**Desktop robot arm with two thumb joysticks**

**Who and why**
- A school technology class wants an arm that pupils can build, wire and drive themselves.
- Two pupils' thumbs, or one pupil's, should fetch a small cup from the desk and drop it elsewhere.

**What it must do**
- Four powered movements, one for each direction of the two sticks, driven by hobby servos.
- Pick up a tapered cup of 15 g: 45 mm across the rim, 30 mm across the foot, 40 mm high.
- Hold the cup's centre at least 300 mm from the arm's turning axis.
- Swing through at least 150°, and make a quarter turn within 2 s.
- Tip the hand at least 70° to either side to let the cup go.
- Hold its pose when the thumbs let go.
- Stand free on the desk, without a clamp, and not fall over.

**Limits**
- Feet within 100 x 140 mm, since the desk also holds a laptop.
- At most 600 g with the controls, so that it travels in a school bag.
- Indoor use in a dry room.

**Must work with**
- The class's Arduino Uno R3, 68.6 x 53.3 mm, and half-size breadboards, 82.5 x 54.5 mm.
- 5 V from a 2 A USB adapter, drawing 3.5 W during a lift.

**Volume, cost and making**
- One arm a year.
- Materials and electronics for no more than 80 euros.
- The maker is a school workshop for wood and flat sheet. There is no money for moulds or dies, and one person assembles the arm with hand tools.

---

**A light load on narrow feet**

The cup weighs only 0.15 N, so strength isn't the first problem. The arm stands free on feet at most 100 mm wide and reaches more than 300 mm to the side. Every gram out along the arm works towards tipping it, so I settle weight before torque.

Four movements suit the task: turn the base, lean the shoulder, bend the elbow and roll the hand. I set the shoulder axis 11 mm ahead of the base axis, with 140 mm to the elbow, 153 mm to the wrist horn and 50 mm to the cup's centre. Stretched out, the cup is 354 mm ahead of the base axis.

A jaw would hold the cup better, but it needs a fifth servo. The empty arm's moment about the base axis is 4 x 326 + 17 x 242 + 19 x 97 = 7,260 g mm, and the cup adds 15 x 354 = 5,310. Over 360 g of stand, arm and cup, that puts the centre of mass 35 mm to the side. The feet's edge lies 50 mm out beside the axis, and I want 10 mm in hand. A 9 g servo at the hand adds about 3,000 g mm and moves the centre to 42 mm, which leaves only 8 mm. The hand is therefore a plain fork that slides round the cup and lifts it by its taper. It also saves the cost of a servo.

The same sum picks the link material. Arms of 3 mm acrylic would weigh about 30 and 27 g, where 5 mm foam board, at 0.75 kg/m², gives about 6 g each. Acrylic puts the loaded centre of mass 47 mm out and raises the shoulder's load from 0.12 to 0.18 N m. Foam board also costs less. Platform, upper arm and forearm are all 48 mm wide, so they come from one strip.

**What each axis needs**

Held level with the cup, the shoulder carries 9.81 x (15 x 343 + 4 x 315 + 17 x 231 + 19 x 86) / 10⁶ = 0.12 N m. A standard hobby servo stalls at 0.4 N m on 5 V, and I rate it at half of that. The elbow carries 0.052 N m, against 0.09 rated and 0.18 at stall for an SG90 micro servo. A standard servo there would weigh 27 g more and put the loaded centre of mass 43 mm out, 7 mm from the edge. The wrist needs about 0.004 N m to roll the cup hanging 29 mm below its axis, so a second SG90 is ample.

The base lifts nothing. Speeding up at 180°/s² takes about 0.0038 kg m² x 3.14 = 0.012 N m, so a second standard servo does. Its plain bush, however, carries the whole overhang, about 0.13 N m. A turntable bearing would relieve it at more cost and work. I leave it out for now, but the wobble stays open: it has to be measured at the fork with the cup at full reach, and the bearing goes in if it uses up the 2 mm that the Uno keeps above the table.

Each link sits directly on a servo horn. The spline carries the torque and one screw keeps the horn on. Hot glue and masking tape hold board to horn, while small screws or dowels locate it and set its angle. A 6 mm hole in each arm lets a screwdriver reach the horn screw, so either arm comes off for repair.

**The stand**

The legs are two pieces of sawn pine, 120 x 18 x 39 mm, between a 9 mm plywood deck and a foot plate of the same plywood, 100 x 122 mm. They splay by 12° each, which makes them 90 mm wide in front, where the arm works, and 40 mm behind. Front to back they cover 121 mm.

The usual servo mount is a hole in the deck with the flanges resting on top. Here the legs close to 10 mm apart below the rear of a case that is 20 mm wide, so the servo can't hang between them. It stands on the deck instead, between two bent steel brackets. Each runs back along the case and turns in under the rear flange, where an M3 screw holds it down. Parallel legs would leave room to hang the servo, but would have to be 25 mm taller to keep the shoulder's height, so the brackets stay.

This puts the shoulder axis 114 mm above the table. With the upper arm 27° below level and the forearm level, the fork's underside is 4 mm off the table. The shoulder can go 3° further, so the stand could be only about 2 mm taller before a level fork no longer got down to the table. The foot plate's 9 mm therefore comes off the legs.

**Keeping the loaded arm upright**

On bare legs, 48 mm high, stand, arm and cup would weigh 298 g. With the cup stretched out to the side, the moment is 12,570 g mm, which is 42 mm out. The legs' edge is at 30 mm, so the arm would fall. Ballast would have to bring stand, arm and cup to 12,570 / 20 = 630 g to keep the centre 10 mm inside the edge. That is 330 g more, and breaks the 600 g limit. Parallel legs at the full 100 mm would hold it with about 5 mm to spare at the worst turn, where the arm's sideways offset adds to its reach. That is little for a moving arm, and such legs need a much wider deck.

The foot plate brings both width and weight. Its edge lies 50 mm out on either side, and it adds 62 g, with its four screws and the shorter legs counted. The centre is then at worst 45 x 298 / 360 = 37 mm out, 13 mm inside the edge.

I also let the Uno guard the balance. It computes the centre of mass with the cup and brakes before it comes within 10 mm of the feet's outline. It also keeps the fork 2 mm off the table. On bare legs this would leave about 57° to the left and 17° to the right at full reach. On the foot plate the centre stays clear of the guard's 10 mm, so the whole half circle is free.

A stick's tilt sets speed, not angle, so the arm stays put when the thumbs let go. Top speed is 90°/s.

**Controls, current and wires**

The Uno sits between two breadboards, each with a bought joystick, on a loose 250 x 83 x 2 mm acrylic sheet. The right breadboard is turned 16° and overhangs the sheet's edge. Keeping the sheet off the stand lets a pupil hold or move it without shaking the arm.

All current comes through the Uno's USB socket and resettable fuse, which holds 0.5 A and trips at 1 A. I estimate 0.7 A for the two seconds of a lift, which is 3.5 W. A stalled servo also takes about 0.7 A, so two stalled together open the fuse. The servos are therefore woken one at a time and every move is ramped. A lift still exceeds the fuse's 0.5 A, so the servos need their own 5 V feed, split off behind the adapter's one plug and sharing the Uno's ground, but past the Uno's fuse and the breadboards, whose contacts bear only 1 A. The wires bear 3 A without that fuse, but four stalled servos would ask 2.8 A of the 2 A adapter, so the waking in turn and the ramps stay.

The servo plugs hang free between their leads and the jumpers, so the slack of both serves the joints. The elbow's jumpers are 150, 150 and 200 mm long because the base's turn draws them out.

**Making and assembly**

For one arm a year nothing is tooled. Wood is sawn and drilled, acrylic and steel are laser-cut flat, and foam board is cut with a knife, since its polystyrene core can catch fire under a laser. Only the brackets are bent. Servos, horns, screws, tape and electronics are bought.

The deck is screwed to the legs from above and the foot plate from below. The base servo gets its brackets and goes onto the deck. Every servo is centred with a 1.5 ms pulse before its horn goes on. The platform follows, then the shoulder servo, glued and held by two rubber bands, then upper arm, forearm and fork. The controller is wired last.

**Check against the brief**

- Four movements: met, with a servo and a stick direction each for base, shoulder, elbow and wrist.
- 15 g cup: shoulder and elbow are within their rated torque. The 37 mm slot passes the foot and stops the rim. Grip is to be tested, since an open fork can lose the cup.
- Reach of 300 mm: met, 354 mm, with the cup over the whole swing.
- Swing of 150°: met, 180°, at full reach too, since the centre of mass stays 13 mm inside the edge and the guard brakes at 10 mm.
- Quarter turn in 2 s: 1.5 s by the speed and ramp, to be tested.
- Tipping 70°: met, 80° each way. That the cup then lets go isn't shown, since its taper still rests on the lower tine. Try it, also with the fork's nose dipped, and reshape the slot if the cup sticks.
- Holding the pose: the torque is there, but a long hold is to be tested. With the cup at full reach I estimate 0.5 A, which is all that the fuse holds. There is no brake, so the arm sags when unplugged. Pulling the plug is also the only stop.
- Standing free: met by the sums. Loaded and unguarded, the worst pose has 50 - 37 = 13 mm to spare. A trial at tipping it is still to be made.
- Feet within 100 x 140 mm: met as drawn, 100 x 122 mm. The width has nothing to spare, so the plate may only be sawn narrower; 1 mm less costs 0.5 mm of the 13.
- 600 g: not shown yet. Stand and arm at 345 g and controls at about 200 g make the 545 g that I specify, which leaves 55 g for the servos' supply lead and for errors in the estimate. All of it has to be weighed with that lead, and the controller sheet's bare left end can come off if it's too heavy.
- Uno and breadboards: met, 68.6 x 53.3 and 82.5 x 54.5 mm as drawn.
- 5 V and 3.5 W: missed until the servos have their own feed. A lift's 0.7 A runs above the 0.5 A that the fuse holds.
- Dry indoor use: met. Paper, tape and unsealed servos would not stand damp.
- 80 euros: not costed. A priced parts list is needed before release. Foam board, hobby servos and the jawless hand serve it.
- One a year without tooling: met, since no piece needs a mould or die, and one person can screw, glue, tape and plug it together with hand tools.

**To do next**

The model that follows lacks the servos' own feed, and that holds up its release. Still to be worked out are what splits the cable behind the adapter's plug, what shares the feed among four servos without the breadboards, and how the new wires run clear of the arm.

1. Rewire the supply, then repeat lifts and long holds.
2. Try to tip the loaded arm with the guard off.

design.py (build123d, millimetres) builds the pieces and their assembly, and ends with product, the parts list, where each made piece names the folder of its shop programs. Its other words: bodies: what moves as one, the first standing still; joins: how the copies of a body hold; joints: a tree, each at 0 in the pose drawn; holds_by: the pair that keeps a setting, or hand, or load; cables: drawn only; order: each copy with the way it comes from, and how far; show: about six seconds of the product at work; carries: the load of its use; yearly: how many are made in a year; spec: the ratings, loads, sizes and flows of such a product; drives: what moves each axis; tools: tool points with their payload. Part 1 of 2:

FILE: design.py
from math import copysign, sqrt

from build123d import *


# ---- pose of the four axes, degrees
BASE_TURN, SHOULDER_LEAN, WRIST_ROLL = 8, 1, -25
# Their travel from that pose. The shoulder's horn is set to reach 30 below level and the elbow's to bend back as far, so that the fork can lie flat on the table
RANGES = {"base": (-90 - BASE_TURN, 90 - BASE_TURN), "shoulder": (-60 - SHOULDER_LEAN, 120 - SHOULDER_LEAN), "elbow": (-120, 40), "wrist": (WRIST_ROLL - 80, WRIST_ROLL + 80)}

# ---- the Uno's program: a stick's tilt sets the speed of its axis, so the arm holds its pose when the thumbs let go
JOG_SPEED, JOG_RAMP = 90, 180  # degrees a second at full tilt, and how much that may change in a second
FOOTHOLD, TABLE_GAP = 10, 2  # it brakes before the centre of mass, with the payload, comes so near the feet's outline, or the fork so near the table
PAYLOAD = 15  # grams
WEIGHTS = {"stand": (263, 0, -7), "platform": (42, 25, -1), "upper arm": (19, 86, -1), "forearm": (17, 91, 2), "fork": (4, 22, 21)}  # grams, and where they act in each link's plane
SIGNALS = {"base": ("A0", "D6"), "shoulder": ("A1", "D9"), "elbow": ("A2", "D3"), "wrist": ("A3", "D10")}  # stick input and pulse output

# ---- stand
LEG_L, LEG_W, LEG_H = 120, 18, 39
LEG_SPLAY = 12  # each way
LEG_SCREW_AT = (22, -7)  # the front screw, from the base axis
LEG_NOSE = 69  # from the front screw to the toe
LEG_SCREW_PITCH = 30  # to the rear screw, under the platform
LEG_PILOT_D, LEG_PILOT_DEPTH = 2.3, 18
DECK_W, DECK_L, DECK_T = 60, 78, 9
DECK_FRONT = -46
DECK_HOLE_D, DECK_SINK_D, DECK_PILOT_D = 3.8, 7, 2
FOOT_W, FOOT_L, FOOT_T = 100, 122, 9  # the plate under the legs, which keeps the loaded arm from tipping
FOOT_FRONT = -77
FOOT_SCREWS_AT = (-45, 40)  # along each leg, from its front deck screw
DECK_TOP = FOOT_T + LEG_H + DECK_T
BRACKET_LEG, BRACKET_W, BRACKET_T, BRACKET_R = 23, 14, 1.5, 1.5
BRACKET_HOLE_D, BRACKET_HOLE_AT = 3.8, 13  # 0.45 of play each way sets the bracket against the servo
CORNER_R = 1  # of the cut steel and acrylic, where hands and wires pass
BRACKET_Y = 6
WEB_FROM, WEB_TO = 7, 20  # above the deck: each upright runs back along the servo's case
LIP_L, LIP_W, LIP_GAP, LIP_THREAD, FLANGE_SCREW_L = 11, 8, 0.5, 3, 6  # and turns in under its rear flange, which is screwed to it

# ---- links: each is cut in one piece from ready-made 5 mm foam board, a rigid polystyrene core between two faces of black paper.
BOARD_T = 5
STRIP_W = 48  # platform and both arms come from one strip
DRIVER_HOLE_D = 6  # lets the horn screws of shoulder and elbow through
PLATFORM_SCREW_L, PLATFORM_HOLE_D, PLATFORM_SINK_D = 14, 2.7, 4.7  # the base's horn screw goes through the platform, its head flush
LINK_SCREW_D, LINK_SCREW_L, LINK_SCREW_HEAD, LINK_HOLE_D = 1.7, 7, 1.1, 1.8  # the screws that come with the servos go through a link into its horn
DOWEL_D, DOWEL_L, DOWEL_DEPTH = 1.2, 5, 4  # where a screw's head would show, a dowel stands in the horn and in a blind hole
PLATFORM_BACK, PLATFORM_FRONT = 31, 43
UPPER_ARM, UPPER_HEEL, UPPER_HEAD = 140, 22, 18  # axis to axis, and the ends beyond them
ELBOW_AHEAD = 3  # of the upper arm's middle
FOREARM_HEEL, FOREARM_NOSE = 13, 147
WINDOW_W, WINDOW_L = 12.4, 23.6  # cut 0.3 small, it still takes any SG90 case, up to 11.8 x 23.2
NOTCH_W, NOTCH_L = 5, 4  # at the window's end, under the flange: the lead bends down through it while the case goes in
HANGER_TOP, HANGER_KNEE, FORK_DROP = 5, 20, 29  # below the wrist axis
HANGER_TOP_W, NECK_W = 10, 25
FORK_W, FORK_SLOT, FORK_CENTRE, FORK_L = 70, 37, 50, 83

# ---- standard servo: z is the output axis, and the lead leaves toward -x
STD_L, STD_W, STD_NOSE = 40, 20, 10
STD_SHOULDER, STD_CAP, STD_H = 31, 33.5, 36
STD_SEAMS, STD_GEAR_PIN = (4.5, 22), 10
STD_FLANGE_L, STD_FLANGE_W, STD_FLANGE_Z, STD_FLANGE_T = 55, 18, 25, 2.5
STD_HOLES, STD_HOLE_D = (48, 10), 4.2
STD_SCREWS, STD_SCREW_SEAT = (34.5, 14.5), 1.5
STD_LEAD_Z, STD_GROMMET = 4.5, 2.5
STD_SPLINE_D, STD_TEETH = 5.9, 25  # Futaba 25-tooth servo spline
STD_HORN_FACE = 42
STAR_REACH, STAR_T, STAR_HUB_D, STAR_H, STAR_SEAT = 17, 2.2, 9, 5.6, 1  # four-armed horn under the tape
HORN_HOLE_D, HORN_HOLE_END, HORN_HOLE_PITCH = DOWEL_D - 0.04, 2, 2.2  # the rows of holes in all horns: tight on a dowel, and a pilot for a link screw
STD_TIP, STD_THREAD = STD_HORN_FACE - STAR_T, 8.5
STD_MID = STD_L / 2 - STD_NOSE

# ---- micro servo, SG90, laid out in the same way
MICRO_L, MICRO_W, MICRO_SHOULDER, MICRO_H = 22.4, 11.8, 22.5, 26.5
MICRO_SEAMS, MICRO_GEAR_PIN = (6, 15), 6
MICRO_FLANGE_L, MICRO_FLANGE_Z, MICRO_FLANGE_T = 32.2, 16, 2.3
MICRO_HOLES, MICRO_HOLE_D = 27.8, 2
MICRO_SCREWS, MICRO_SCREW_SEAT = (19, 8.4), 0.9
MICRO_LEAD_Z = 4.5
MICRO_SPLINE_D, MICRO_TEETH = 4.7, 20  # SG90 spline
MICRO_HORN_FACE = 31
HORN_LONG, HORN_SHORT, HORN_T, HORN_HUB_D, HORN_H, HORN_SEAT, HORN_WEB = 16, 9.5, 1.5, 7, 4.2, 0.9, 0.8
HORN_LONGEST = 19.5  # the cross horn's lower arm, behind the hanger
DISC_D, DISC_T = 20, 2  # round horn under the elbow's tape
MICRO_TIP, MICRO_THREAD = MICRO_HORN_FACE - HORN_SEAT - HORN_WEB, 5.5
MICRO_NOSE = MICRO_W / 2
MICRO_MID = MICRO_L / 2 - MICRO_NOSE

# ---- where the servos sit
SHOULDER_X, SHOULDER_Y = 12, -11  # the servo's bottom and its axis, on the platform
ELBOW_PROUD = MICRO_FLANGE_Z - BOARD_T  # its flanges lie on the upper arm's outer face
WRIST_FROM, WRIST_DROP = 122, 9.5  # the servo's bottom from the elbow, and its axis below the forearm's middle

# ---- tape and bands
TAPE = 0.2
PLATFORM_TAPE_FROM, PLATFORM_TAPE_LAP, PLATFORM_TAPE_CORNER = -17, 1.5, 9
SHOULDER_TAPE_TO = (33, 26)  # rear and front edge
STRAP_W, STRAP_TAB, STRAP_BLEND = 16, 10, 4
DISC_TENT_D = 30
BLISTER_D = (7, 5)  # over the head of a link screw
ELBOW_TAPE_TO = (24, 35)  # upper and lower edge
WRIST_TAPE_FROM, WRIST_TAPE_TO, WRIST_TAB_L, WRIST_TAB_W, WRIST_TAB_UP, WRIST_BLEND = 117, 140, 19, 14, 4, 9
FORK_TAPE_LAP, FORK_TAPE_VEE, FORK_TAPE_SLOPE = 14, 8, 6
SERVO_BAND, UNO_BAND = (2.2, 1.1), (2.5, 0.6)  # width and thickness, as stretched
BANDS_AT = (21.5, 33)  # stretched to 2.2 times their length, the two press the shoulder servo onto its glue with about 20 N

# ---- controller: x runs along the sheet from its front left corner
PITCH, PIN = 2.54, 0.64  # the 0.1 inch grid and its square pins
SOCKET_DEPTH, SOCKET_MOUTH = 7, 1.3
GRIP = 0.04  # contacts, horns and the USB socket are drawn this much tighter than what goes into them; their springs and teeth give far more
SHEET_L, SHEET_W, SHEET_T = 250, 83, 2
SHEET_CORNER = (33, 26)
SHEET_HOLES, SHEET_HOLE_D = ((11, 18), (11, 65), (62, 51)), 5
SHEET_AT, SHEET_TURN = (-251, -151), -14.5
BREAD_W, BREAD_L, BREAD_H = 54.5, 82.5, 8.5
BREAD_ROWS, RAIL_HOLES, BREAD_HOLE = 30, 25, 1
CLIP_W, CLIP_H, CLIP_Z, CLIP_T = 1.2, 6, 1, 0.3  # spring strips under the holes
ROW_CLIP, RAIL_CLIP = 5, 29  # their lengths in pitches
LEFT_BREAD_AT, RIGHT_BREAD_AT, RIGHT_BREAD_TURN = (104.5, 43), (229, 62), -16
COLUMNS = dict(zip("abcdefghij", (-5.5, -4.5, -3.5, -2.5, -1.5, 1.5, 2.5, 3.5, 4.5, 5.5)))  # in pitches
RAILS = {"left -": -9.5, "left +": -8.5, "right -": 8.5, "right +": 9.5}
PCB_T = 1.6
UNO_L, UNO_W, UNO_LIFT = 68.6, 53.3, 1.8  # it stands on the tails of its pins
UNO_AT = (133.5, 77)
UNO_HOLES = ((14, 2.5), (15.2, 50.8), (66, 7.6), (66, 35.6))
UNO_BAND_Y = 22.9
HEADER_H = 8.5
HEADERS = {"power": (27.94, 2.54, 8), "analog": (50.8, 2.54, 6), "high": (18.8, 50.8, 10), "low": (45.72, 50.8, 8)}  # Uno R3 shield pattern: first pin, count
UNO_PINS = {"5V": ("power", 4), "GND": ("power", 5), "A0": ("analog", 0), "A1": ("analog", 1), "A2": ("analog", 2), "A3": ("analog", 3),
            "D10": ("high", 7), "D9": ("high", 8), "D6": ("low", 1), "D3": ("low", 4)}
UNO_SMALL_PARTS = ((3, 27, 0), (14, 15.5, 0), (14, 18.5, 0), (14.5, 34, 90), (14.5, 38, 90), (26.5, 27, 0), (30, 27, 90), (27, 34.5, 0),
                   (27, 37, 0), (27, 42.5, 0), (23, 41, 90), (31, 32, 90), (57, 26.5, 90), (58, 37, 90), (27, 15, 90))
PROCESSOR_AT, JACK_AT, CRYSTAL_AT, RESET_AT = (46.4, 16.4), (-1.8, 8.6), (19, 27.2), (6.3, 49.5)
USB_CHIP_AT, REGULATOR_AT, FUSE_AT = (20, 35), (5.5, 17.5), (7.5, 28)
CAPACITORS_AT, PROGRAMMING_AT = ((18, 9), (25, 9)), ((64.9, 28.2, 0), (18.3, 46, 90))
USB_Y, USB_OVERHANG = 38.1, 6.3
USB_L, USB_W, USB_H, USB_DEPTH = 16, 12, 11, 9
USB_B, USB_A = (8, 7.3), (12, 4.5)  # shells of USB plugs, type B and type A
USB_B_L, USB_A_L, USB_A_H, USB_GAP, USB_D = 39, 36, 8, 1.5, 4
USB_A_AT, USB_A_TURN = (150, 123), 4
STICK_W, STICK_L, STICK_WAIST, STICK_EAR = 25.4, 38, 21, 10  # the joystick's carrier board
STICK_ROW, STICK_LIFT, STICK_COLUMNS, STICK_PIN_ROWS = 6, 2.5, "bi", (-5, -4, 4, 5)
STICK_HOLES = (15.2, 32)
GIMBAL_W, GIMBAL_H, GIMBAL_WALL, PIVOT_H = 15.6, 11.5, 0.6, 7.5
LEVER_D, TRUNNION_D, YOKE_W, PIVOT_PLAY = 3.6, 2, 7, 0.1  # under the cap
CAP_SKIRT_D, CAP_TOP_D, CAP_H, STICK_TILT = 27.5, 20, 21, 23
SLEEVE_D, SLEEVE_L, WIRE_D = 2.3, 10, 1.3
PLUG_W, PLUG_T, PLUG_L, PLUG_GAP = 7.9, 2.6, 14, 1.5  # three-way servo socket: ground, supply, signal

ON = (Align.CENTER, Align.CENTER, Align.MIN)
UNDER = (Align.CENTER, Align.CENTER, Align.MAX)
FROM_X = (Align.MIN, Align.CENTER, Align.MIN)


# ================================================================ stand
def leg_place(side):
    return Pos(side * LEG_SCREW_AT[0], LEG_SCREW_AT[1]) * Rot(0, 0, side * LEG_SPLAY)


LEG_SCREWS = [leg_place(side) * Pos(0, y) for side in (-1, 1) for y in (0, LEG_SCREW_PITCH)]
FOOT_SCREWS = [leg_place(side) * Pos(0, y) * Rot(180, 0, 0) for side in (-1, 1) for y in FOOT_SCREWS_AT]  # from below
BRACKETS = {side: Pos(side * STD_W / 2, BRACKET_Y) for side in (-1, 1)}
BRACKET_SCREWS = [place * Pos(side * BRACKET_HOLE_AT, 0) for side, place in BRACKETS.items()]
LIP_FROM = STD_L - STD_NOSE + LIP_GAP - BRACKET_Y
LIP_HOLE = ((STD_HOLES[1] - STD_W) / 2, STD_MID + STD_HOLES[0] / 2 - BRACKET_Y)  # under a flange hole of the standard servo, 48 x 10
FLANGE_SCREWS = [place * Pos(side * LIP_HOLE[0], LIP_HOLE[1], STD_FLANGE_Z + STD_FLANGE_T) for side, place in BRACKETS.items()]


def make_leg():
    with BuildPart() as leg:
        with BuildSketch(Plane.XZ.offset(LEG_NOSE)):
            Rectangle(LEG_W, LEG_H, align=(Align.CENTER, Align.MIN))
        extrude(amount=-LEG_L)
        with Locations((0, 0, LEG_H), (0, LEG_SCREW_PITCH, LEG_H)):
            Hole(LEG_PILOT_D / 2, LEG_PILOT_DEPTH)
        with Locations(*[Pos(0, y) * Rot(180, 0, 0) for y in FOOT_SCREWS_AT]):
            Hole(LEG_PILOT_D / 2, LEG_PILOT_DEPTH)
    return leg.part


def make_deck():
    with BuildPart() as deck:
        with BuildSketch():
            with Locations((0, DECK_FRONT)):
                Rectangle(DECK_W, DECK_L, align=(Align.CENTER, Align.MIN))
        extrude(amount=DECK_T)
        with Locations(Pos(0, 0, DECK_T)):
            with Locations(*LEG_SCREWS):
                CounterSinkHole(DECK_HOLE_D / 2, DECK_SINK_D / 2, counter_sink_angle=90)
            with Locations(*BRACKET_SCREWS):
                Hole(DECK_PILOT_D / 2)
    return deck.part


def make_foot_plate():
    with BuildPart() as plate:
        with BuildSketch():
            with Locations((0, FOOT_FRONT)):
                Rectangle(FOOT_W, FOOT_L, align=(Align.CENTER, Align.MIN))
        extrude(amount=FOOT_T)
        with Locations(*FOOT_SCREWS):
            CounterSinkHole(DECK_HOLE_D / 2, DECK_SINK_D / 2, counter_sink_angle=90)
    return plate.part


def make_servo_bracket():
    """The right one: x = 0 lies against the servo's case."""
    side, lip_end, lip_back = BRACKET_W / 2, BRACKET_T - LIP_L, LIP_FROM + LIP_W
    with BuildPart() as bracket:
        with BuildSketch(Plane.XZ.offset(side)) as section:  # foot, upright and lip
            Rectangle(BRACKET_LEG, BRACKET_T, align=Align.MIN)
            Rectangle(BRACKET_T, STD_FLANGE_Z, align=Align.MIN)
            with Locations((BRACKET_T, STD_FLANGE_Z)):
                Rectangle(LIP_L, BRACKET_T, align=Align.MAX)
            for inner, outer in (((BRACKET_T, BRACKET_T), (0, 0)), ((0, STD_FLANGE_Z - BRACKET_T), (BRACKET_T, STD_FLANGE_Z))):
                fillet(section.vertices().sort_by_distance((*inner, 0))[0], BRACKET_R)
                fillet(section.vertices().sort_by_distance((*outer, 0))[0], BRACKET_R + BRACKET_T)
        extrude(amount=-side - lip_back)
        with BuildSketch(Plane.YZ) as outline:
            Polygon((-side, 0), (side, 0), (side, WEB_FROM), (lip_back, WEB_FROM), (lip_back, STD_FLANGE_Z), (LIP_FROM, STD_FLANGE_Z), (LIP_FROM, WEB_TO), (-side, WEB_TO), align=None)
            fillet(outline.vertices().filter_by_position(Axis.Y, WEB_FROM, WEB_TO), CORNER_R)
        extrude(amount=BRACKET_LEG, both=True, mode=Mode.INTERSECT)
        ends = bracket.edges().filter_by(Axis.Z).group_by(Axis.X)
        fillet(ends[0] + ends[-1], CORNER_R)
        with Locations((BRACKET_HOLE_AT, 0, BRACKET_T)):
            Hole(BRACKET_HOLE_D / 2, BRACKET_T)
        with Locations((*LIP_HOLE, STD_FLANGE_Z)):
            Hole(LIP_THREAD / 2, BRACKET_T)
    return bracket.part


def make_left_servo_bracket():
    with BuildPart() as bracket:
        add(make_servo_bracket())
        mirror(about=Plane.YZ, mode=Mode.REPLACE)
    return bracket.part


# ================================================================ links: the origin is on the axis that carries them, the horn lies under z = 0
def horn_holes(reach, angles, inward=0):
    """On each of these arms of a horn, the outermost hole, or one so many further in."""
    return [Rot(0, 0, angle) * Pos(reach - HORN_HOLE_END - inward * HORN_HOLE_PITCH, 0) for angle in angles]


STAR_ARMS, DISC_ROWS, LOWER_ARM = (45, 135, 225, 315), (0, 90, 180, 270), (270,)
STAR_FIXINGS, DISC_FIXINGS = horn_holes(STAR_REACH, STAR_ARMS), horn_holes(DISC_D / 2, DISC_ROWS)
HANGER_SCREWS, HANGER_DOWELS = horn_holes(HORN_LONGEST, LOWER_ARM), horn_holes(HORN_LONGEST, LOWER_ARM, inward=4)


def strip(back, front, driver_hole=True):
    with BuildSketch() as outline:
        with Locations((-back, 0)):
            Rectangle(back + front, STRIP_W, align=(Align.MIN, Align.CENTER))
        if driver_hole:
            Circle(DRIVER_HOLE_D / 2, mode=Mode.SUBTRACT)
    return outline.sketch


def platform_outline():
    return strip(PLATFORM_BACK, PLATFORM_FRONT, driver_hole=False)


def upper_arm_outline():
    with BuildSketch() as outline:
        add(strip(UPPER_HEEL, UPPER_ARM + UPPER_HEAD))
        with Locations((UPPER_ARM, ELBOW_AHEAD - MICRO_MID)):  # window for an SG90 case
            Rectangle(WINDOW_W, WINDOW_L, mode=Mode.SUBTRACT)
            Rectangle(NOTCH_W, WINDOW_L / 2 + NOTCH_L, align=(Align.CENTER, Align.MIN), mode=Mode.SUBTRACT)
    return outline.sketch


def forearm_outline():
    return strip(FOREARM_HEEL, FOREARM_NOSE)


def hanger_outline():
    half = [(HANGER_TOP_W / 2, -HANGER_TOP), (NECK_W / 2, -HANGER_KNEE), (NECK_W / 2, -FORK_DROP)]  # its foot is under the tape
    with BuildSketch() as outline:
        Polygon(*[(-x, y) for x, y in half], *half[::-1], align=None)
    return outline.sketch


def fork_outline():
    with BuildSketch() as outline:
        Rectangle(NECK_W, FORK_CENTRE, align=(Align.CENTER, Align.MAX))
        with Locations((0, -FORK_CENTRE)):
            with BuildSketch(mode=Mode.PRIVATE) as bow:
                Circle(FORK_W / 2)
                split(bisect_by=Plane.ZX)
            add(bow.sketch)
            Rectangle(FORK_W, FORK_L - FORK_CENTRE, align=(Align.CENTER, Align.MAX))
            Circle(FORK_SLOT / 2, mode=Mode.SUBTRACT)
            Rectangle(FORK_SLOT, FORK_L - FORK_CENTRE, align=(Align.CENTER, Align.MAX), mode=Mode.SUBTRACT)
    return outline.sketch


def link(outline, screws=(), dowels=()):
    """A piece of foam board, with holes that locate and clock its horn."""
    with BuildPart() as board:
        extrude(outline, amount=BOARD_T, dir=(0, 0, 1))
        for places, diameter, depth in ((screws, LINK_HOLE_D, BOARD_T), (dowels, DOWEL_D, DOWEL_DEPTH)):
            if places:
                with Locations(*[place * Rot(180, 0, 0) for place in places]):
                    Hole(diameter / 2, depth)
    return board.part


def make_platform():
    with BuildPart() as platform:
        add(link(platform_outline(), dowels=STAR_FIXINGS))
        with Locations((0, 0, BOARD_T)):
            CounterSinkHole(PLATFORM_HOLE_D / 2, PLATFORM_SINK_D / 2, counter_sink_angle=90)
    return platform.part


def make_upper_arm():
    return link(upper_arm_outline(), screws=STAR_FIXINGS)


def make_forearm():
    return link(forearm_outline(), screws=DISC_FIXINGS)


def make_hanger():
    return link(hanger_outline(), screws=HANGER_SCREWS, dowels=HANGER_DOWELS)


def make_fork():
    return link(fork_outline())


def make_controller_sheet():
    with BuildPart() as sheet:
        with BuildSketch() as outline:
            Polygon((0, 0), (SHEET_L - SHEET_CORNER[0], 0), (SHEET_L, SHEET_CORNER[1]), (SHEET_L, SHEET_W), (0, SHEET_W), align=None)
            fillet(outline.vertices(), CORNER_R)
            with Locations(*SHEET_HOLES):
                Circle(SHEET_HOLE_D / 2, mode=Mode.SUBTRACT)
        extrude(amount=SHEET_T)
    return sheet.part


# ================================================================ servos, bought closed: each holds a brushed motor, four spur stages,
# a plain bush, a 5k potentiometer on the output and a board with the pulse decoder and the bridge
def spline(diameter, teeth):
    points = [Vector(diameter / 2 - 0.25 * (k % 2), 0).rotate(Axis.Z, 180 * k / teeth) for k in range(2 * teeth)]
    with BuildSketch() as section:
        Polygon(*points, align=None)
    return section.sketch


def seam(length, width, corner):
    with BuildPart() as groove:
        with BuildSketch():
            Rectangle(length + 1, width + 1)
            RectangleRounded(length - 0.5, width - 0.5, corner - 0.25, mode=Mode.SUBTRACT)
        extrude(amount=-0.3)
    return groove.part


def make_standard_servo():
    with BuildPart() as case:
        with BuildSketch():
            with Locations((STD_MID, 0)):
                RectangleRounded(STD_L, STD_W, 1.5)
        extrude(amount=STD_CAP)
        chamfer(case.edges().group_by(Axis.Z)[0], 0.6)
        with BuildSketch(Plane.XZ):  # the gear cap falls away at both ends
            rear = STD_L - STD_NOSE
            Polygon((rear, STD_SHOULDER), (rear, STD_CAP), (rear - 6.5, STD_CAP), align=None)
            Polygon((-STD_NOSE, STD_SHOULDER), (2.5 - STD_NOSE, STD_CAP), (-STD_NOSE, STD_CAP), align=None)
        extrude(amount=STD_W / 2, both=True, mode=Mode.SUBTRACT)
        with BuildSketch(Plane.XY.offset(STD_FLANGE_Z)):
            with Locations((STD_MID, 0)):
                RectangleRounded(STD_FLANGE_L, STD_FLANGE_W, 1.5)
                with GridLocations(*STD_HOLES, 2, 2):
                    Circle(STD_HOLE_D / 2, mode=Mode.SUBTRACT)
                with GridLocations(STD_FLANGE_L, STD_HOLES[1], 2, 2):
                    Rectangle(STD_FLANGE_L - STD_HOLES[0], 2.4, mode=Mode.SUBTRACT)
        extrude(amount=STD_FLANGE_T)
        with BuildSketch(Plane.XZ):  # ribs of the flanges
            with Locations((STD_MID, STD_FLANGE_Z + STD_FLANGE_T)):
                Trapezoid(STD_FLANGE_L - 1, 2.4, 20, align=(Align.CENTER, Align.MIN))
        extrude(amount=0.8, both=True)
        with Locations((0, 0, STD_CAP)):
            Cylinder(7, 1.5, align=ON)
            Cylinder(5, STD_H - STD_CAP, align=ON)
            with Locations((STD_GEAR_PIN, 0)):
                Cylinder(4.5, 1, align=ON)
        with Locations(*[(STD_MID, 0, z) for z in STD_SEAMS]):
            add(seam(STD_L, STD_W, 1.5), mode=Mode.SUBTRACT)
        with Locations((-STD_NOSE, 0, STD_LEAD_Z)):  # grommet with the lead's slot
            Box(2 * STD_GROMMET, 6.5, 4)
            Box(2 * STD_GROMMET, 3 * WIRE_D + 0.3, WIRE_D + 0.3, mode=Mode.SUBTRACT)
        with Locations(Pos(STD_MID, 0) * Rot(180, 0, 0)):
            with GridLocations(*STD_SCREWS, 2, 2):
                CounterBoreHole(1, 1.8, STD_SCREW_SEAT, 27)
        with Locations((0, 0, STD_H)):  # bush, and the room of the output gear's hub
            Hole(STD_SPLINE_D / 2 + 0.1, 4)
        with Locations((0, 0, STD_H - 4)):
            Cylinder(6.2, 4.1, align=UNDER, mode=Mode.SUBTRACT)
    return case.part


def output_shaft(diameter, teeth, case_top, tip, hub_d, screw_d, screw_depth):
    with BuildPart() as shaft:
        with BuildSketch(Plane.XY.offset(case_top + 0.2)):
            add(spline(diameter, teeth))
        extrude(amount=tip - case_top - 0.2)
        with BuildSketch(Plane.XZ):  # lead-in
            Polygon((diameter / 2 - 0.4, tip), (diameter / 2 + 0.1, tip - 0.5), (diameter / 2 + 0.1, tip), align=None)
        revolve(axis=Axis.Z, mode=Mode.SUBTRACT)
        with Locations((0, 0, case_top + 0.2)):
            Cylinder(diameter / 2 + 0.05, 4.25, align=UNDER)
        with Locations((0, 0, case_top - 4.05)):
            Cylinder(hub_d / 2, 4, align=UNDER)
        with Locations((0, 0, tip)):
            Hole(screw_d / 2, screw_depth)
    return shaft.part


def make_standard_servo_output():
    return output_shaft(STD_SPLINE_D, STD_TEETH, STD_H, STD_TIP, 12, 2.5, STD_THREAD)


def make_micro_servo():
    with BuildPart() as case:
        with BuildSketch():
            with Locations((MICRO_MID, 0)):
                RectangleRounded(MICRO_L, MICRO_W, 0.6)
        extrude(amount=MICRO_SHOULDER)
        with BuildSketch(Plane.XY.offset(MICRO_FLANGE_Z)):
            with Locations((MICRO_MID, 0)):
                RectangleRounded(MICRO_FLANGE_L, MICRO_W, 0.6)
                with GridLocations(MICRO_HOLES, 0, 2, 1):
                    Circle(MICRO_HOLE_D / 2, mode=Mode.SUBTRACT)
                with GridLocations(MICRO_FLANGE_L, 0, 2, 1):
                    Rectangle(MICRO_FLANGE_L - MICRO_HOLES, 1.1, mode=Mode.SUBTRACT)
        extrude(amount=MICRO_FLANGE_T)
        with BuildSketch(Plane.XY.offset(MICRO_SHOULDER)):  # towers of the output gear and the gear pin
            Circle(MICRO_W / 2 - 0.1)
            with Locations((MICRO_GEAR_PIN, 0)):
                Circle(2.8)
        extrude(amount=MICRO_H - MICRO_SHOULDER)
        chamfer(case.edges().group_by(Axis.Z)[-1], 0.4)
        with Locations(*[(MICRO_MID, 0, z) for z in MICRO_SEAMS]):
            add(seam(MICRO_L, MICRO_W, 0.6), mode=Mode.SUBTRACT)
        with Locations((-MICRO_NOSE, 0, MICRO_LEAD_Z)):  # the lead's slot
            Box(4, 3 * WIRE_D + 0.3, WIRE_D + 0.3, mode=Mode.SUBTRACT)
        with Locations(Pos(MICRO_MID, 0) * Rot(180, 0, 0)):
            with GridLocations(*MICRO_SCREWS, 2, 2):
                CounterBoreHole(0.5, 1.1, MICRO_SCREW_SEAT, 19)
        with Locations((0, 0, MICRO_H)):  # bush, and the room of the output gear
            Hole(MICRO_SPLINE_D / 2 + 0.1, 4)
        with Locations((0, 0, MICRO_H - 4)):
            Cylinder(4.2, 4.1, align=UNDER, mode=Mode.SUBTRACT)
    return case.part


def make_micro_servo_output():
    return output_shaft(MICRO_SPLINE_D, MICRO_TEETH, MICRO_H, MICRO_TIP, 8, 2, MICRO_THREAD)


def arms(hub_d, *rows):
    """rows: (angle, reach, width at the tip)"""
    with BuildSketch() as plate:
        for angle, reach, width in rows:
            root = min(hub_d - 1, width + reach / 8)
            with BuildSketch(mode=Mode.PRIVATE) as arm:
                Polygon((0, -root / 2), (reach - width / 2, -width / 2), (reach - width / 2, width / 2), (0, root / 2), align=None)
                with Locations((reach - width / 2, 0)):
                    Circle(width / 2)
            add(arm.sketch, rotation=angle)
        with Locations(*[hole for angle, reach, _ in rows for k in range(int((reach - hub_d / 2 - 1) / HORN_HOLE_PITCH)) for hole in horn_holes(reach, [angle], k)]):
            Circle(HORN_HOLE_D / 2, mode=Mode.SUBTRACT)
    return plate.sketch


def horn(plate, thickness, hub_d, height, socket, floor, seat, seat_d, screw_d):
    """The face that takes the link is z = 0."""
    with BuildPart() as part:
        Cylinder(hub_d / 2, height, align=UNDER)
        extrude(plate, amount=thickness, dir=(0, 0, -1))
        with BuildSketch(Plane.XY.offset(-floor)):
            add(socket)
        extrude(amount=-height, mode=Mode.SUBTRACT)
        CounterBoreHole(screw_d / 2 + 0.1, seat_d / 2, seat)
    return part.part


def make_star_horn():
    plate = arms(STAR_HUB_D, *[(angle, STAR_REACH, 5) for angle in STAR_ARMS])
    return horn(plate, STAR_T, STAR_HUB_D, STAR_H, spline(STD_SPLINE_D - GRIP, STD_TEETH), STAR_T, STAR_SEAT, 5.8, 2.5)


def micro_horn(plate, thickness):
    return horn(plate, thickness, HORN_HUB_D, HORN_H, spline(MICRO_SPLINE_D - GRIP, MICRO_TEETH), HORN_SEAT + HORN_WEB, HORN_SEAT, 4.6, 2)


def make_round_horn():
    with BuildSketch() as disc:
        Circle(DISC_D / 2)
        with Locations(*DISC_FIXINGS, *horn_holes(DISC_D / 2, DISC_ROWS, inward=1)):
            Circle(HORN_HOLE_D / 2, mode=Mode.SUBTRACT)
    return micro_horn(disc.sketch, DISC_T)


def make_cross_horn():
    return micro_horn(arms(HORN_HUB_D, (0, HORN_SHORT, 3.8), (90, HORN_LONG, 4), (180, HORN_SHORT, 3.8), (*LOWER_ARM, HORN_LONGEST, 4)), HORN_T)


# ================================================================ screws
def pan_screw(d, length, head_d, head_h, point=0, washer_d=0):
    with BuildPart() as screw:
        Cylinder(head_d / 2, head_h, align=ON)
        fillet(screw.edges().group_by(Axis.Z)[-1], head_h / 2)
        if washer_d:
            Cylinder(washer_d / 2, head_h / 3, align=ON)
        Cylinder(d / 2, length - point, align=UNDER)
        if point:
            with Locations((0, 0, point - length)):
                Cone(0.3, d / 2, point, align=UNDER)
        with BuildSketch(Plane.XY.offset(head_h)):  # cross recess
            Rectangle(head_d / 2, d / 4)
            Rectangle(d / 4, head_d / 2)
        extrude(amount=-0.7 * head_h, mode=Mode.SUBTRACT)
    return screw.part


def countersunk_screw(d, length, head_d, point, tip_d):
    with BuildPart() as screw:
        with BuildSketch(Plane.XZ):
            Polygon((0, 0), (0, -length), (tip_d / 2, -length), (d / 2, point - length), (d / 2, (d - head_d) / 2), (head_d / 2, 0), align=None)
        revolve(axis=Axis.Z)
        with BuildSketch():  # cross recess
            Rectangle(head_d / 2, d / 4)
            Rectangle(d / 4, head_d / 2)
        extrude(amount=-0.4 * d, mode=Mode.SUBTRACT)
    return screw.part


def make_leg_screw():
    return countersunk_screw(3.5, 25, 7, 4.2, 0.3)


def make_platform_screw():
    return countersunk_screw(2.5, PLATFORM_SCREW_L, PLATFORM_SINK_D, 0.3, 1.9)


def make_flange_screw():
    return pan_screw(LIP_THREAD, FLANGE_SCREW_L, 5.6, 2.2, washer_d=6.9)


def make_link_screw():
    return pan_screw(LINK_SCREW_D, LINK_SCREW_L, 3.2, LINK_SCREW_HEAD, point=0.4, washer_d=4.5)


def make_horn_dowel():
    with BuildPart() as dowel:
        Cylinder(DOWEL_D / 2, DOWEL_L, align=ON)
        chamfer(dowel.edges().filter_by(GeomType.CIRCLE), DOWEL_D / 10)
    return dowel.part


def make_bracket_screw():
    return pan_screw(2.9, 9.5, 5.5, 2.4, point=2.3)


def make_star_horn_screw():
    return pan_screw(2.5, 8, 5, 2.1)


def make_micro_horn_screw():
    return pan_screw(2, 5, 4, 1.6)


def make_standard_case_screw():
    return pan_screw(2, 25, 3.4, 1.3)


def make_micro_case_screw():
    return pan_screw(1, 18, 2, 0.8)


# ================================================================ masking tape and rubber bands, in the frames of the links that they wrap
def star_tent(grow):
    """The tape's rise over a star horn."""
    with BuildPart() as tent:
        with BuildSketch(Plane.XY.offset(-grow)):
            RectangleRounded(32 + 2 * grow, 32 + 2 * grow, 6 + grow)
        with BuildSketch(Plane.XY.offset(-STAR_T - grow)):
            RectangleRounded(27 + 2 * grow, 27 + 2 * grow, 4 + grow)
        loft()
    return tent.part


def disc_tent(grow):
    """The tape's rise over the round horn; behind, it runs out at the forearm's end."""
    with BuildPart() as tent:
        with BuildSketch(Plane.XY.offset(-grow)):
            with Locations((DISC_TENT_D / 2 + 1 - FOREARM_HEEL, 0)):
                Circle(DISC_TENT_D / 2 + grow)
        with BuildSketch(Plane.XY.offset(-DISC_T - grow)):
            Circle(DISC_D / 2 + 0.5 + grow)
        loft()
    return tent.part


def blisters(screws, grow):
    """The tape's rise over the heads of these link screws."""
    with BuildPart() as rises:
        with Locations(*[place * Pos(0, 0, BOARD_T + grow) for place in screws]):
            Cone(BLISTER_D[0] / 2 + grow, BLISTER_D[1] / 2 + grow, LINK_SCREW_HEAD, align=ON)
    return rises.part


def blend(radius, length):
    """Tape that spans the inside corner at the origin, between +x and +y, in an arc."""
    with BuildPart() as span:
        with BuildSketch():
            with Locations((radius, radius)):
                Circle(radius + TAPE)
                Circle(radius, mode=Mode.SUBTRACT)
            with Locations((-TAPE / 2, -TAPE / 2)):
                Rectangle(radius - 0.5, radius - 0.5, align=Align.MIN, mode=Mode.INTERSECT)
        extrude(amount=length)
    return span.part


def sleeve(start, ends, tent, hub_d, screws=()):
    """Tape round a strip from start to a slanted end, over its horn and screws, pierced for the hub and the driver."""
    edge = STRIP_W / 2 + TAPE
    with BuildPart() as tape:
        with BuildSketch(Plane.XY.offset(-TAPE)):
            Polygon((start, -edge), (ends[0], -edge), (ends[1], edge), (start, edge), align=None)
        extrude(amount=BOARD_T + 2 * TAPE)
        add(tent(TAPE))
        if screws:
            add(blisters(screws, TAPE))
            add(blisters(screws, 0), mode=Mode.SUBTRACT)
        Box(4 * STRIP_W, STRIP_W, BOARD_T, align=ON, mode=Mode.SUBTRACT)
        add(tent(0), mode=Mode.SUBTRACT)
        Cylinder(hub_d / 2 + 0.3, BOARD_T, align=UNDER, mode=Mode.SUBTRACT)
        Cylinder(DRIVER_HOLE_D / 2, 2 * BOARD_T, align=ON, mode=Mode.SUBTRACT)
    return tape.part


def make_platform_tape():
    edge = STRIP_W / 2 - PLATFORM_TAPE_LAP
    with BuildPart() as tape:
        add(sleeve(PLATFORM_TAPE_FROM, (PLATFORM_FRONT, PLATFORM_FRONT), star_tent, STAR_HUB_D))
        with BuildSketch(Plane.XY.offset(BOARD_T)):  # it comes up from below, and only its ends lap over the top
            Polygon((PLATFORM_TAPE_FROM, -edge), (PLATFORM_FRONT, -edge), (PLATFORM_FRONT, edge), (SHOULDER_X, edge), (PLATFORM_TAPE_FROM, edge - PLATFORM_TAPE_CORNER), align=None)
        extrude(amount=TAPE, mode=Mode.SUBTRACT)
    return tape.part


def make_shoulder_tape():
    return sleeve(-UPPER_HEEL, SHOULDER_TAPE_TO, star_tent, STAR_HUB_D, STAR_FIXINGS)


def make_elbow_tape():
    return sleeve(-FOREARM_HEEL, ELBOW_TAPE_TO, disc_tent, HORN_HUB_D, DISC_FIXINGS)


def make_elbow_strap():
    with BuildPart() as strap:
        for grow, mode in ((TAPE, Mode.ADD), (0, Mode.SUBTRACT)):
            with BuildSketch(Plane.XZ.offset(MICRO_L - MICRO_NOSE - ELBOW_AHEAD)) as section:
                with Locations((UPPER_ARM, -grow)):
                    Rectangle(MICRO_W + 2 * STRAP_TAB, BOARD_T, align=(Align.CENTER, Align.MIN))
                    Rectangle(MICRO_W + 2 * grow, ELBOW_PROUD, align=(Align.CENTER, Align.MAX))
                fillet(section.vertices().group_by(Axis.Y)[1].sort_by(Axis.X)[1:3], STRAP_BLEND - grow)
            extrude(amount=-STRAP_W, mode=mode)
    return strap.part


def make_wrist_tape():
    middle = WRIST_DROP - MICRO_MID
    with BuildPart() as tape:
        with Locations((WRIST_TAPE_FROM, 0, -TAPE)):  # one turn round the forearm
            Box(WRIST_TAPE_TO - WRIST_TAPE_FROM, STRIP_W + 2 * TAPE, BOARD_T + 2 * TAPE, align=FROM_X)
        with Locations((WRIST_FROM - TAPE, middle, -MICRO_W - TAPE)):  # over the servo, up to its flanges
            Box(MICRO_FLANGE_Z + TAPE, MICRO_L + 2 * TAPE, MICRO_W, align=FROM_X)
        with Locations((WRIST_FROM - WRIST_TAB_L, middle - WRIST_TAB_UP, -TAPE)):  # the tail of a second strip
            Box(WRIST_TAB_L, WRIST_TAB_W, TAPE, align=FROM_X)
        with Locations(Plane((WRIST_FROM + MICRO_FLANGE_Z, middle - MICRO_L / 2 - TAPE, -TAPE), (0, 0, -1), (-1, 0, 0))):  # from the servo up to the forearm's face
            add(blend(WRIST_BLEND, MICRO_FLANGE_Z))
        Box(FOREARM_NOSE, STRIP_W, BOARD_T, align=FROM_X, mode=Mode.SUBTRACT)
        with Locations((WRIST_FROM, middle, -MICRO_W)):
            Box(MICRO_H, MICRO_L, MICRO_W, align=FROM_X, mode=Mode.SUBTRACT)
            with Locations((MICRO_FLANGE_Z, 0, 0)):
                Box(MICRO_H, MICRO_FLANGE_L + 1, MICRO_W, align=FROM_X, mode=Mode.SUBTRACT)
        with Locations((WRIST_FROM + MICRO_LEAD_Z, WRIST_DROP + MICRO_NOSE, -MICRO_W / 2)):  # the lead comes through
            Box(4, 2, 6, mode=Mode.SUBTRACT)
    return tape.part


def fork_slope(grow):
    """The tape's slope from the hanger's face, over its screw, down onto the fork."""
    with BuildPart() as slope:
        with BuildSketch(Plane.YZ):
            with Locations((-BOARD_T - grow, -FORK_DROP)):
                Polygon((0, 0), (0, FORK_DROP - HANGER_TOP - FORK_TAPE_VEE), (-FORK_TAPE_SLOPE, 0), align=None)
        extrude(amount=NECK_W, both=True)
        with BuildSketch(Plane.XZ):
            add(hanger_outline())
            if grow:
                offset(amount=grow, kind=Kind.INTERSECTION)
        extrude(amount=FORK_TAPE_LAP, mode=Mode.INTERSECT)
    return slope.part


def make_fork_tape():
    """In the wrist's frame: y runs back from the horn's face, z up."""
    with BuildPart() as tape:
        with BuildSketch(Plane.XZ.offset(-HORN_T - TAPE)):  # round the hanger and the horn's lower arm
            add(hanger_outline())
            offset(amount=TAPE, kind=Kind.INTERSECTION)
        extrude(amount=HORN_T + BOARD_T + 2 * TAPE)
        with BuildSketch(Plane.YZ):  # round the fork's neck, with a web on each side
            low = -FORK_DROP - BOARD_T - TAPE
            Polygon((HORN_T + TAPE, low), (HORN_T + TAPE, -HANGER_KNEE), (-BOARD_T - TAPE, -HANGER_KNEE), (-FORK_TAPE_LAP, TAPE - FORK_DROP), (-FORK_TAPE_LAP, low), align=None)
        extrude(amount=NECK_W / 2 + TAPE, both=True)
        with BuildSketch(Plane.YZ):
            Polygon((-BOARD_T - TAPE, -HANGER_KNEE), (-FORK_TAPE_LAP, -HANGER_KNEE), (-FORK_TAPE_LAP, TAPE - FORK_DROP), (-BOARD_T - TAPE, TAPE - FORK_DROP), align=None)
        extrude(amount=NECK_W / 2, both=True, mode=Mode.SUBTRACT)
        add(fork_slope(TAPE))
        add(fork_slope(0), mode=Mode.SUBTRACT)
        with BuildSketch(Plane.XZ.offset(-HORN_T)):
            add(hanger_outline())
        extrude(amount=HORN_T + BOARD_T, mode=Mode.SUBTRACT)
        with Locations((0, HORN_T, -FORK_DROP)):
            Box(NECK_W, FORK_L, BOARD_T, align=(Align.CENTER, Align.MAX, Align.MAX), mode=Mode.SUBTRACT)
        with Locations(Rot(90, 0, 0) * HANGER_SCREWS[0]):  # the screw's point comes through behind
            Cylinder(LINK_HOLE_D / 2, BOARD_T, align=UNDER, mode=Mode.SUBTRACT)
        split(bisect_by=Plane.XY.offset(-HANGER_TOP), keep=Keep.BOTTOM)
        with BuildSketch(Plane.XZ.offset(BOARD_T)):  # two turns cross in front
            Polygon((-HANGER_TOP_W / 2, -HANGER_TOP), (0, -HANGER_TOP - FORK_TAPE_VEE), (HANGER_TOP_W / 2, -HANGER_TOP), align=None)
        extrude(amount=TAPE, mode=Mode.SUBTRACT)
    return tape.part


def band(width, thickness, corners):
    """A rubber band drawn tight round these corners, in the YZ plane."""
    with BuildPart() as loop:
        with BuildSketch(Plane.YZ):
            Polygon(*corners, align=None)
            offset(amount=thickness)
            Polygon(*corners, align=None, mode=Mode.SUBTRACT)
        extrude(amount=width / 2, both=True)
    return loop.part


def make_servo_band():
    edge, near, top = STRIP_W / 2 + TAPE, SHOULDER_Y - STD_NOSE, BOARD_T + STD_W
    return band(*SERVO_BAND, [(-edge, -TAPE), (edge, -TAPE), (edge, BOARD_T + TAPE), (near + STD_L, top), (near, top), (-edge, BOARD_T + TAPE)])


def make_uno_band():
    top = SHEET_T + UNO_LIFT + PCB_T
    return band(*UNO_BAND, [(0, 0), (SHEET_W, 0), (SHEET_W, SHEET_T), (UNO_AT[1], top), (UNO_AT[1] - UNO_L, top), (0, SHEET_T)])


# ================================================================ controller, all bought
def socket():
    """The room of one contact, with its lead-in, under z = 0."""
    with BuildPart() as room:
        with BuildSketch():
            Rectangle(SOCKET_MOUTH, SOCKET_MOUTH)
        with BuildSketch(Plane.XY.offset(-1.2)):
            Rectangle(PIN - GRIP, PIN - GRIP)
        loft()
        Box(PIN - GRIP, PIN - GRIP, SOCKET_DEPTH, align=UNDER)
    return room.part


def tie_point(line, number):
    """A breadboard hole: a column and its row from 1, or a rail and its hole from 1, both counted from the front."""
    if line in COLUMNS:
        return Pos(COLUMNS[line] * PITCH, (number - (BREAD_ROWS + 1) / 2) * PITCH, BREAD_H)
    return Pos(RAILS[line] * PITCH, (number + (number - 1) // 5 - BREAD_ROWS / 2) * PITCH, BREAD_H)


ROW_CLIPS = {(middle, row): Pos(COLUMNS[middle] * PITCH, tie_point(middle, row).position.Y, CLIP_Z) for middle in "ch" for row in range(1, BREAD_ROWS + 1)}
RAIL_CLIPS = {rail: Pos(x * PITCH, 0, CLIP_Z) * Rot(0, 0, 90) for rail, x in RAILS.items()}


def clip(pitches):
    """A folded strip with one spring contact under each hole of its row or rail; the fingers are drawn as closed sockets"""
    with BuildPart() as fold:
        Box((pitches - 0.2) * PITCH, CLIP_W, CLIP_H, align=ON)
        with Locations((0, 0, CLIP_T)):
            with GridLocations(PITCH, 0, pitches, 1):
                Box(PIN - GRIP, PIN - GRIP, CLIP_H, align=ON, mode=Mode.SUBTRACT)
            with GridLocations(PITCH, 0, pitches - 1, 1):
                Box(PITCH - CLIP_W, CLIP_W, CLIP_H, align=ON, mode=Mode.SUBTRACT)
    return fold.part


def make_row_clip():
    return clip(ROW_CLIP)


def make_rail_clip():
    return clip(RAIL_CLIP)


def make_breadboard():
    holes = [tie_point(c, r + 1) for c in COLUMNS for r in range(BREAD_ROWS)] + [tie_point(c, r + 1) for c in RAILS for r in range(RAIL_HOLES)]
    with BuildPart() as board:
        Box(BREAD_W, BREAD_L, BREAD_H, align=ON)
        chamfer(board.edges().group_by(Axis.Z)[-1], 0.4)
        with Locations((0, 0, BREAD_H)):
            Box(2.6, BREAD_L - 4, 2.5, align=UNDER, mode=Mode.SUBTRACT)
            with GridLocations(14 * PITCH, 0, 2, 1):  # seams of the rail strips
                Box(0.4, BREAD_L, 0.6, align=UNDER, mode=Mode.SUBTRACT)
        with BuildSketch():  # dovetails for a further board
            with Locations((0, -BREAD_L / 2)):
                with GridLocations(9 * PITCH, 0, 3, 1):
                    Trapezoid(4, 1.6, 70, align=(Align.CENTER, Align.MAX))
        extrude(amount=5)
        for places, pitches in ((ROW_CLIPS, ROW_CLIP), (RAIL_CLIPS, RAIL_CLIP)):
            with Locations(*places.values()):
                Box((pitches - 0.2) * PITCH, CLIP_W, CLIP_H, align=ON, mode=Mode.SUBTRACT)
        with Locations(*holes):
            Box(BREAD_HOLE, BREAD_HOLE, BREAD_H - CLIP_Z - CLIP_H, align=UNDER, mode=Mode.SUBTRACT)
    return board.part


def header_pins(name):
    x, y, count = HEADERS[name]
    return [(x + k * PITCH, y) for k in range(count)]


def make_uno_board():
    step = UNO_L - PITCH
    with BuildPart() as board:
        with BuildSketch():
            Polygon((0, 0), (step, 0), (step, 2.5), (UNO_L, 5.1), (UNO_L, 37.9), (step, 40.4), (step, 51.8), (64.5, UNO_W), (0, UNO_W), align=None)
            with Locations(*UNO_HOLES):
                Circle(1.6, mode=Mode.SUBTRACT)
        extrude(amount=-PCB_T)
        with Locations((0, 0, -PCB_T)):  # soldered tails
            with Locations(*[pin for name in HEADERS for pin in header_pins(name)]):
                Cone(0.4, 0.9, UNO_LIFT, align=UNDER)
    return board.part


def header(count):
    with BuildPart() as row:
        with Locations(((count - 1) * PITCH / 2, 0)):
            Box(count * PITCH, PITCH, HEADER_H, align=ON)
        with Locations(*[(k * PITCH, 0, HEADER_H) for k in range(count)]):
            add(socket(), mode=Mode.SUBTRACT)
    return row.part


def make_uno_six_way_header():
    return header(6)


def make_uno_eight_way_header():
    return header(8)


def make_uno_ten_way_header():
    return header(10)


def make_uno_processor():
    """ATmega328P in its DIP 28 socket."""
    with BuildPart() as chip:
        Box(35.6, 10, 3, align=ON)
        with Locations((0, 0, 3)):
            Box(34.8, 6.8, 4, align=ON)
            with GridLocations(PITCH, 7.6, 14, 2):
                Box(1.4, 0.8, 2.4, align=ON)
        with Locations((17.4, 0, 7)):
            Cylinder(1.2, 0.8, align=UNDER, mode=Mode.SUBTRACT)
    return chip.part


def usb_b_section(less=0):
    with BuildSketch() as section:
        Rectangle(USB_B[0] - less, USB_B[1] - less)
        chamfer(section.vertices().group_by(Axis.Y)[-1], 1.3)
    return section.sketch


def make_uno_usb_socket():
    with BuildPart() as shell:
        Box(USB_L, USB_W, USB_H, align=FROM_X)
        fillet(shell.edges().filter_by(Axis.X).group_by(Axis.Z)[-1], 0.6)
        with BuildSketch(Plane.YZ.shift_origin((0, 0, USB_H / 2))):
            add(usb_b_section(GRIP))
        extrude(amount=USB_DEPTH, mode=Mode.SUBTRACT)
    return shell.part

def make_uno_power_jack():
    """Barrel socket, 5.5 x 2.1."""
    with BuildPart() as jack:
        Box(3.3, 9, 11, align=FROM_X)
        with BuildSketch(Plane.YZ):
            Rectangle(8.4, 6.5, align=(Align.CENTER, Align.MIN))
            with Locations((0, 6.5)):
                Circle(4.2)
        extrude(amount=13.6)
        with BuildSketch(Plane.YZ.shift_origin((0, 0, 6.5))):
            Circle(3.1)
            Circle(1, mode=Mode.SUBTRACT)
        extrude(amount=10, mode=Mode.SUBTRACT)
    return jack.part


def make_uno_capacitor():
    with BuildPart() as can:
        Cylinder(3.15, 5.6, align=ON)
        fillet(can.edges().group_by(Axis.Z)[-1], 0.4)
        Box(6.6, 6.6, 0.8, align=ON)
    return can.part


def make_uno_crystal():
    with BuildPart() as can:
        with BuildSketch():
            SlotOverall(11, 4.5)
        extrude(amount=3.5)
        fillet(can.edges().group_by(Axis.Z)[-1], 0.5)
    return can.part


def make_uno_reset_button():
    with BuildPart() as button:
        Box(6, 6, 2.6, align=ON)
        Cylinder(1.6, 3.6, align=ON)
    return button.part


def make_uno_programming_header():
    with BuildPart() as pins:
        Box(2 * PITCH, 3 * PITCH, 2.5, align=ON)
        with GridLocations(PITCH, PITCH, 2, 3):
            Box(PIN, PIN, HEADER_H, align=ON)
    return pins.part


def package(length, width, height):
    with BuildPart() as body:
        Box(length, width, height, align=ON)
        chamfer(body.edges().group_by(Axis.Z)[-1], 0.15)
    return body.part


def make_uno_usb_chip():
    return package(5, 5, 1)


def make_uno_regulator():
    """SOT-223: three legs on one side and a tab on the other."""
    with BuildPart() as regulator:
        add(package(3.5, 6.5, 1.7))
        with Locations((2.5, 0)):
            with GridLocations(0, 2.3, 1, 3):
                Box(2, 0.7, 0.9, align=ON)
        with Locations((-2.5, 0)):
            Box(2, 3, 0.9, align=ON)
    return regulator.part


def make_uno_fuse():
    return package(4.5, 3.2, 1)


def make_uno_small_part():
    return package(2, 1.2, 0.8)


def make_joystick_board():
    with BuildPart() as board:
        with BuildSketch():
            Rectangle(STICK_WAIST, STICK_L)
            with GridLocations(0, STICK_L - STICK_EAR, 1, 2):
                RectangleRounded(STICK_W, STICK_EAR, 0.8)
            with GridLocations(*STICK_HOLES, 2, 2):
                Circle(1.4, mode=Mode.SUBTRACT)
        extrude(amount=-PCB_T)
        with Locations(*[(COLUMNS[c] * PITCH, row * PITCH, -PCB_T) for c in STICK_COLUMNS for row in STICK_PIN_ROWS]):  # pins on their spacers
            Box(2.4, PITCH, STICK_LIFT, align=UNDER)
            Box(PIN, PIN, STICK_LIFT + 6, align=UNDER)
            Cone(0.9, 0.4, PCB_T + 1, align=ON)
    return board.part


def make_joystick_gimbal():
    """Steel frame with a 10k potentiometer on two of its sides; the second yoke and the centring spring inside it are left out"""
    with BuildPart() as frame:
        Box(GIMBAL_W, GIMBAL_W, GIMBAL_H, align=ON)
        fillet(frame.edges().filter_by(Axis.Z), 1)
        with PolarLocations(GIMBAL_W / 2, 2, angular_range=180):
            Box(2.7, 9.4, GIMBAL_H - 0.5, align=FROM_X)
        with Locations((0, 0, GIMBAL_H - GIMBAL_WALL)):
            Box(GIMBAL_W - 2 * GIMBAL_WALL, GIMBAL_W - 2 * GIMBAL_WALL, GIMBAL_H - 3, align=UNDER, mode=Mode.SUBTRACT)
            Cylinder(5.6, GIMBAL_WALL, align=ON, mode=Mode.SUBTRACT)
        with Locations(Pos(0, 0, PIVOT_H) * Rot(0, 90, 0)):
            Cylinder((TRUNNION_D + PIVOT_PLAY) / 2, GIMBAL_W + PIVOT_PLAY, mode=Mode.SUBTRACT)
    return frame.part


def make_joystick_yoke():
    with BuildPart() as yoke:
        Box(GIMBAL_W - 2 * GIMBAL_WALL - PIVOT_PLAY, YOKE_W, 3.6)
        Cylinder(TRUNNION_D / 2, GIMBAL_W, rotation=(0, 90, 0))
        Box(2 * LEVER_D, LEVER_D + PIVOT_PLAY, 4, mode=Mode.SUBTRACT)
        Cylinder((TRUNNION_D + PIVOT_PLAY) / 2, YOKE_W, rotation=(90, 0, 0), mode=Mode.SUBTRACT)
    return yoke.part


def make_joystick_cap():
    """Lever, skirt and thumb pad; the origin is the pivot."""
    skirt, pad = CAP_SKIRT_D / 2, CAP_TOP_D / 2
    with BuildPart() as cap:
        with BuildSketch(Plane.XZ):
            Circle(skirt)
            Circle(skirt - 1, mode=Mode.SUBTRACT)
            with Locations((0, 1)):
                Rectangle(skirt, skirt, align=Align.MIN, mode=Mode.INTERSECT)
            with Locations((0, -2)):
                Rectangle(LEVER_D / 2, skirt, align=Align.MIN)
            with Locations((0, 9)):
                Rectangle(4.6, CAP_H - 13, align=Align.MIN)
            with BuildLine():
                rim = Polyline((0, CAP_H), (0, CAP_H - 5), (pad - 1.3, CAP_H - 5))
                edge = RadiusArc(rim @ 1, (pad - 0.7, CAP_H - 2.3), -1.45)
                RadiusArc(edge @ 1, rim @ 0, -20)
            make_face()
        revolve(axis=Axis.Z)
        Cylinder(TRUNNION_D / 2, YOKE_W, rotation=(90, 0, 0))
    return cap.part


def make_jumper_pin():
    with BuildPart() as end:
        Cylinder(SLEEVE_D / 2, SLEEVE_L, align=ON)
        chamfer(end.edges().group_by(Axis.Z)[-1], 0.3)
        Box(PIN, PIN, SOCKET_DEPTH - 0.5, align=UNDER)
    return end.part


def make_servo_plug():
    """The mouth is z = 0 and the lead leaves toward -z."""
    with BuildPart() as plug:
        Box(PLUG_W, PLUG_T, PLUG_L, align=UNDER)
        chamfer(plug.edges().filter_by(Axis.Z).group_by(Axis.Y)[0], 0.6)  # key
        with GridLocations(PITCH, 0, 3, 1):
            add(socket(), mode=Mode.SUBTRACT)
            with Locations((0, PLUG_T / 2, -8)):  # windows of the contacts' catches
                Box(1.5, 0.8, 4, mode=Mode.SUBTRACT)
    return plug.part


def usb_grip(width, height, length):
    """The moulding of a USB plug, from its face at z = 0 back to its ribbed tail."""
    with BuildPart() as grip:
        with BuildSketch():
            RectangleRounded(width, height, 2)
        extrude(amount=-0.5 * length)
        with BuildSketch(Plane.XY.offset(-0.5 * length)):
            RectangleRounded(width, height, 2)
        with BuildSketch(Plane.XY.offset(-0.72 * length)):
            RectangleRounded(8, 7, 3)
        loft()
        Cylinder(2.7, length, align=UNDER)
        with Locations(*[(0, 0, 2.6 * k - length) for k in range(4)]):
            Cylinder(3.4, 1.6, align=ON)
    return grip.part


def make_usb_b_plug():
    return usb_grip(14, 11, USB_B_L)


def make_usb_a_plug():
    return usb_grip(16, USB_A_H, USB_A_L)


def make_usb_b_shell():
    with BuildPart() as shell:
        extrude(usb_b_section(), amount=USB_DEPTH + USB_GAP)
        with Locations((0, 0, USB_GAP)):
            Box(5.6, 3.2, USB_DEPTH, align=ON, mode=Mode.SUBTRACT)
    return shell.part


def make_usb_a_shell():
    with BuildPart() as shell:
        Box(*USB_A, 12.5, align=ON)
        with Locations((0, 0.9, 3.5)):
            Box(USB_A[0] - 0.7, 2, 9, align=ON, mode=Mode.SUBTRACT)
        with Locations((0, USB_A[1] / 2, 6.5)):
            with GridLocations(6, 0, 2, 1):
                Box(2.5, 1, 2, mode=Mode.SUBTRACT)
    return shell.part


# ================================================================ frames
def spot(frame, *point):
    return (frame * Pos(*point)).position


def way(frame, *direction):
    return spot(frame, *direction) - frame.position


WORLD = Location()
BASE_SERVO = Pos(0, 0, DECK_TOP) * Rot(0, 0, 90)
PLATFORM = Pos(0, 0, DECK_TOP + STD_HORN_FACE) * Rot(0, 0, BASE_TURN)
SHOULDER_SERVO = PLATFORM * Plane((SHOULDER_X, SHOULDER_Y, BOARD_T + STD_W / 2), (0, 1, 0), (1, 0, 0)).location
UPPER = SHOULDER_SERVO * Pos(0, 0, STD_HORN_FACE) * Rot(0, 0, 90 + SHOULDER_LEAN)  # x up the arm, y forward
ELBOW_SERVO = UPPER * Pos(UPPER_ARM, ELBOW_AHEAD, -ELBOW_PROUD) * Rot(0, 0, -90)
FORE = ELBOW_SERVO * Pos(0, 0, MICRO_HORN_FACE) * Rot(0, 0, 180)  # x forward, y down
WRIST_SERVO = FORE * Plane((WRIST_FROM, WRIST_DROP, -MICRO_W / 2), (0, -1, 0), (1, 0, 0)).location
HANGER = WRIST_SERVO * Pos(0, 0, MICRO_HORN_FACE) * Rot(0, 0, -90 - WRIST_ROLL)  # y up, z forward
HAND = HANGER * Rot(-90, 0, 0)
FORK = HAND * Pos(0, 0, -FORK_DROP - BOARD_T)
LINK_SCREWS = [frame * place * Pos(0, 0, BOARD_T) for frame, places in ((UPPER, STAR_FIXINGS), (FORE, DISC_FIXINGS), (HANGER, HANGER_SCREWS)) for place in places]
DOWELS = [frame * place * Pos(0, 0, -thickness) for frame, places, thickness in ((PLATFORM, STAR_FIXINGS, STAR_T), (HANGER, HANGER_DOWELS, HORN_T)) for place in places]

CONTROLLER = Pos(*SHEET_AT) * Rot(0, 0, SHEET_TURN)
SHEET = CONTROLLER * Pos(0, 0, UNO_BAND[1])  # the Uno's band passes under it
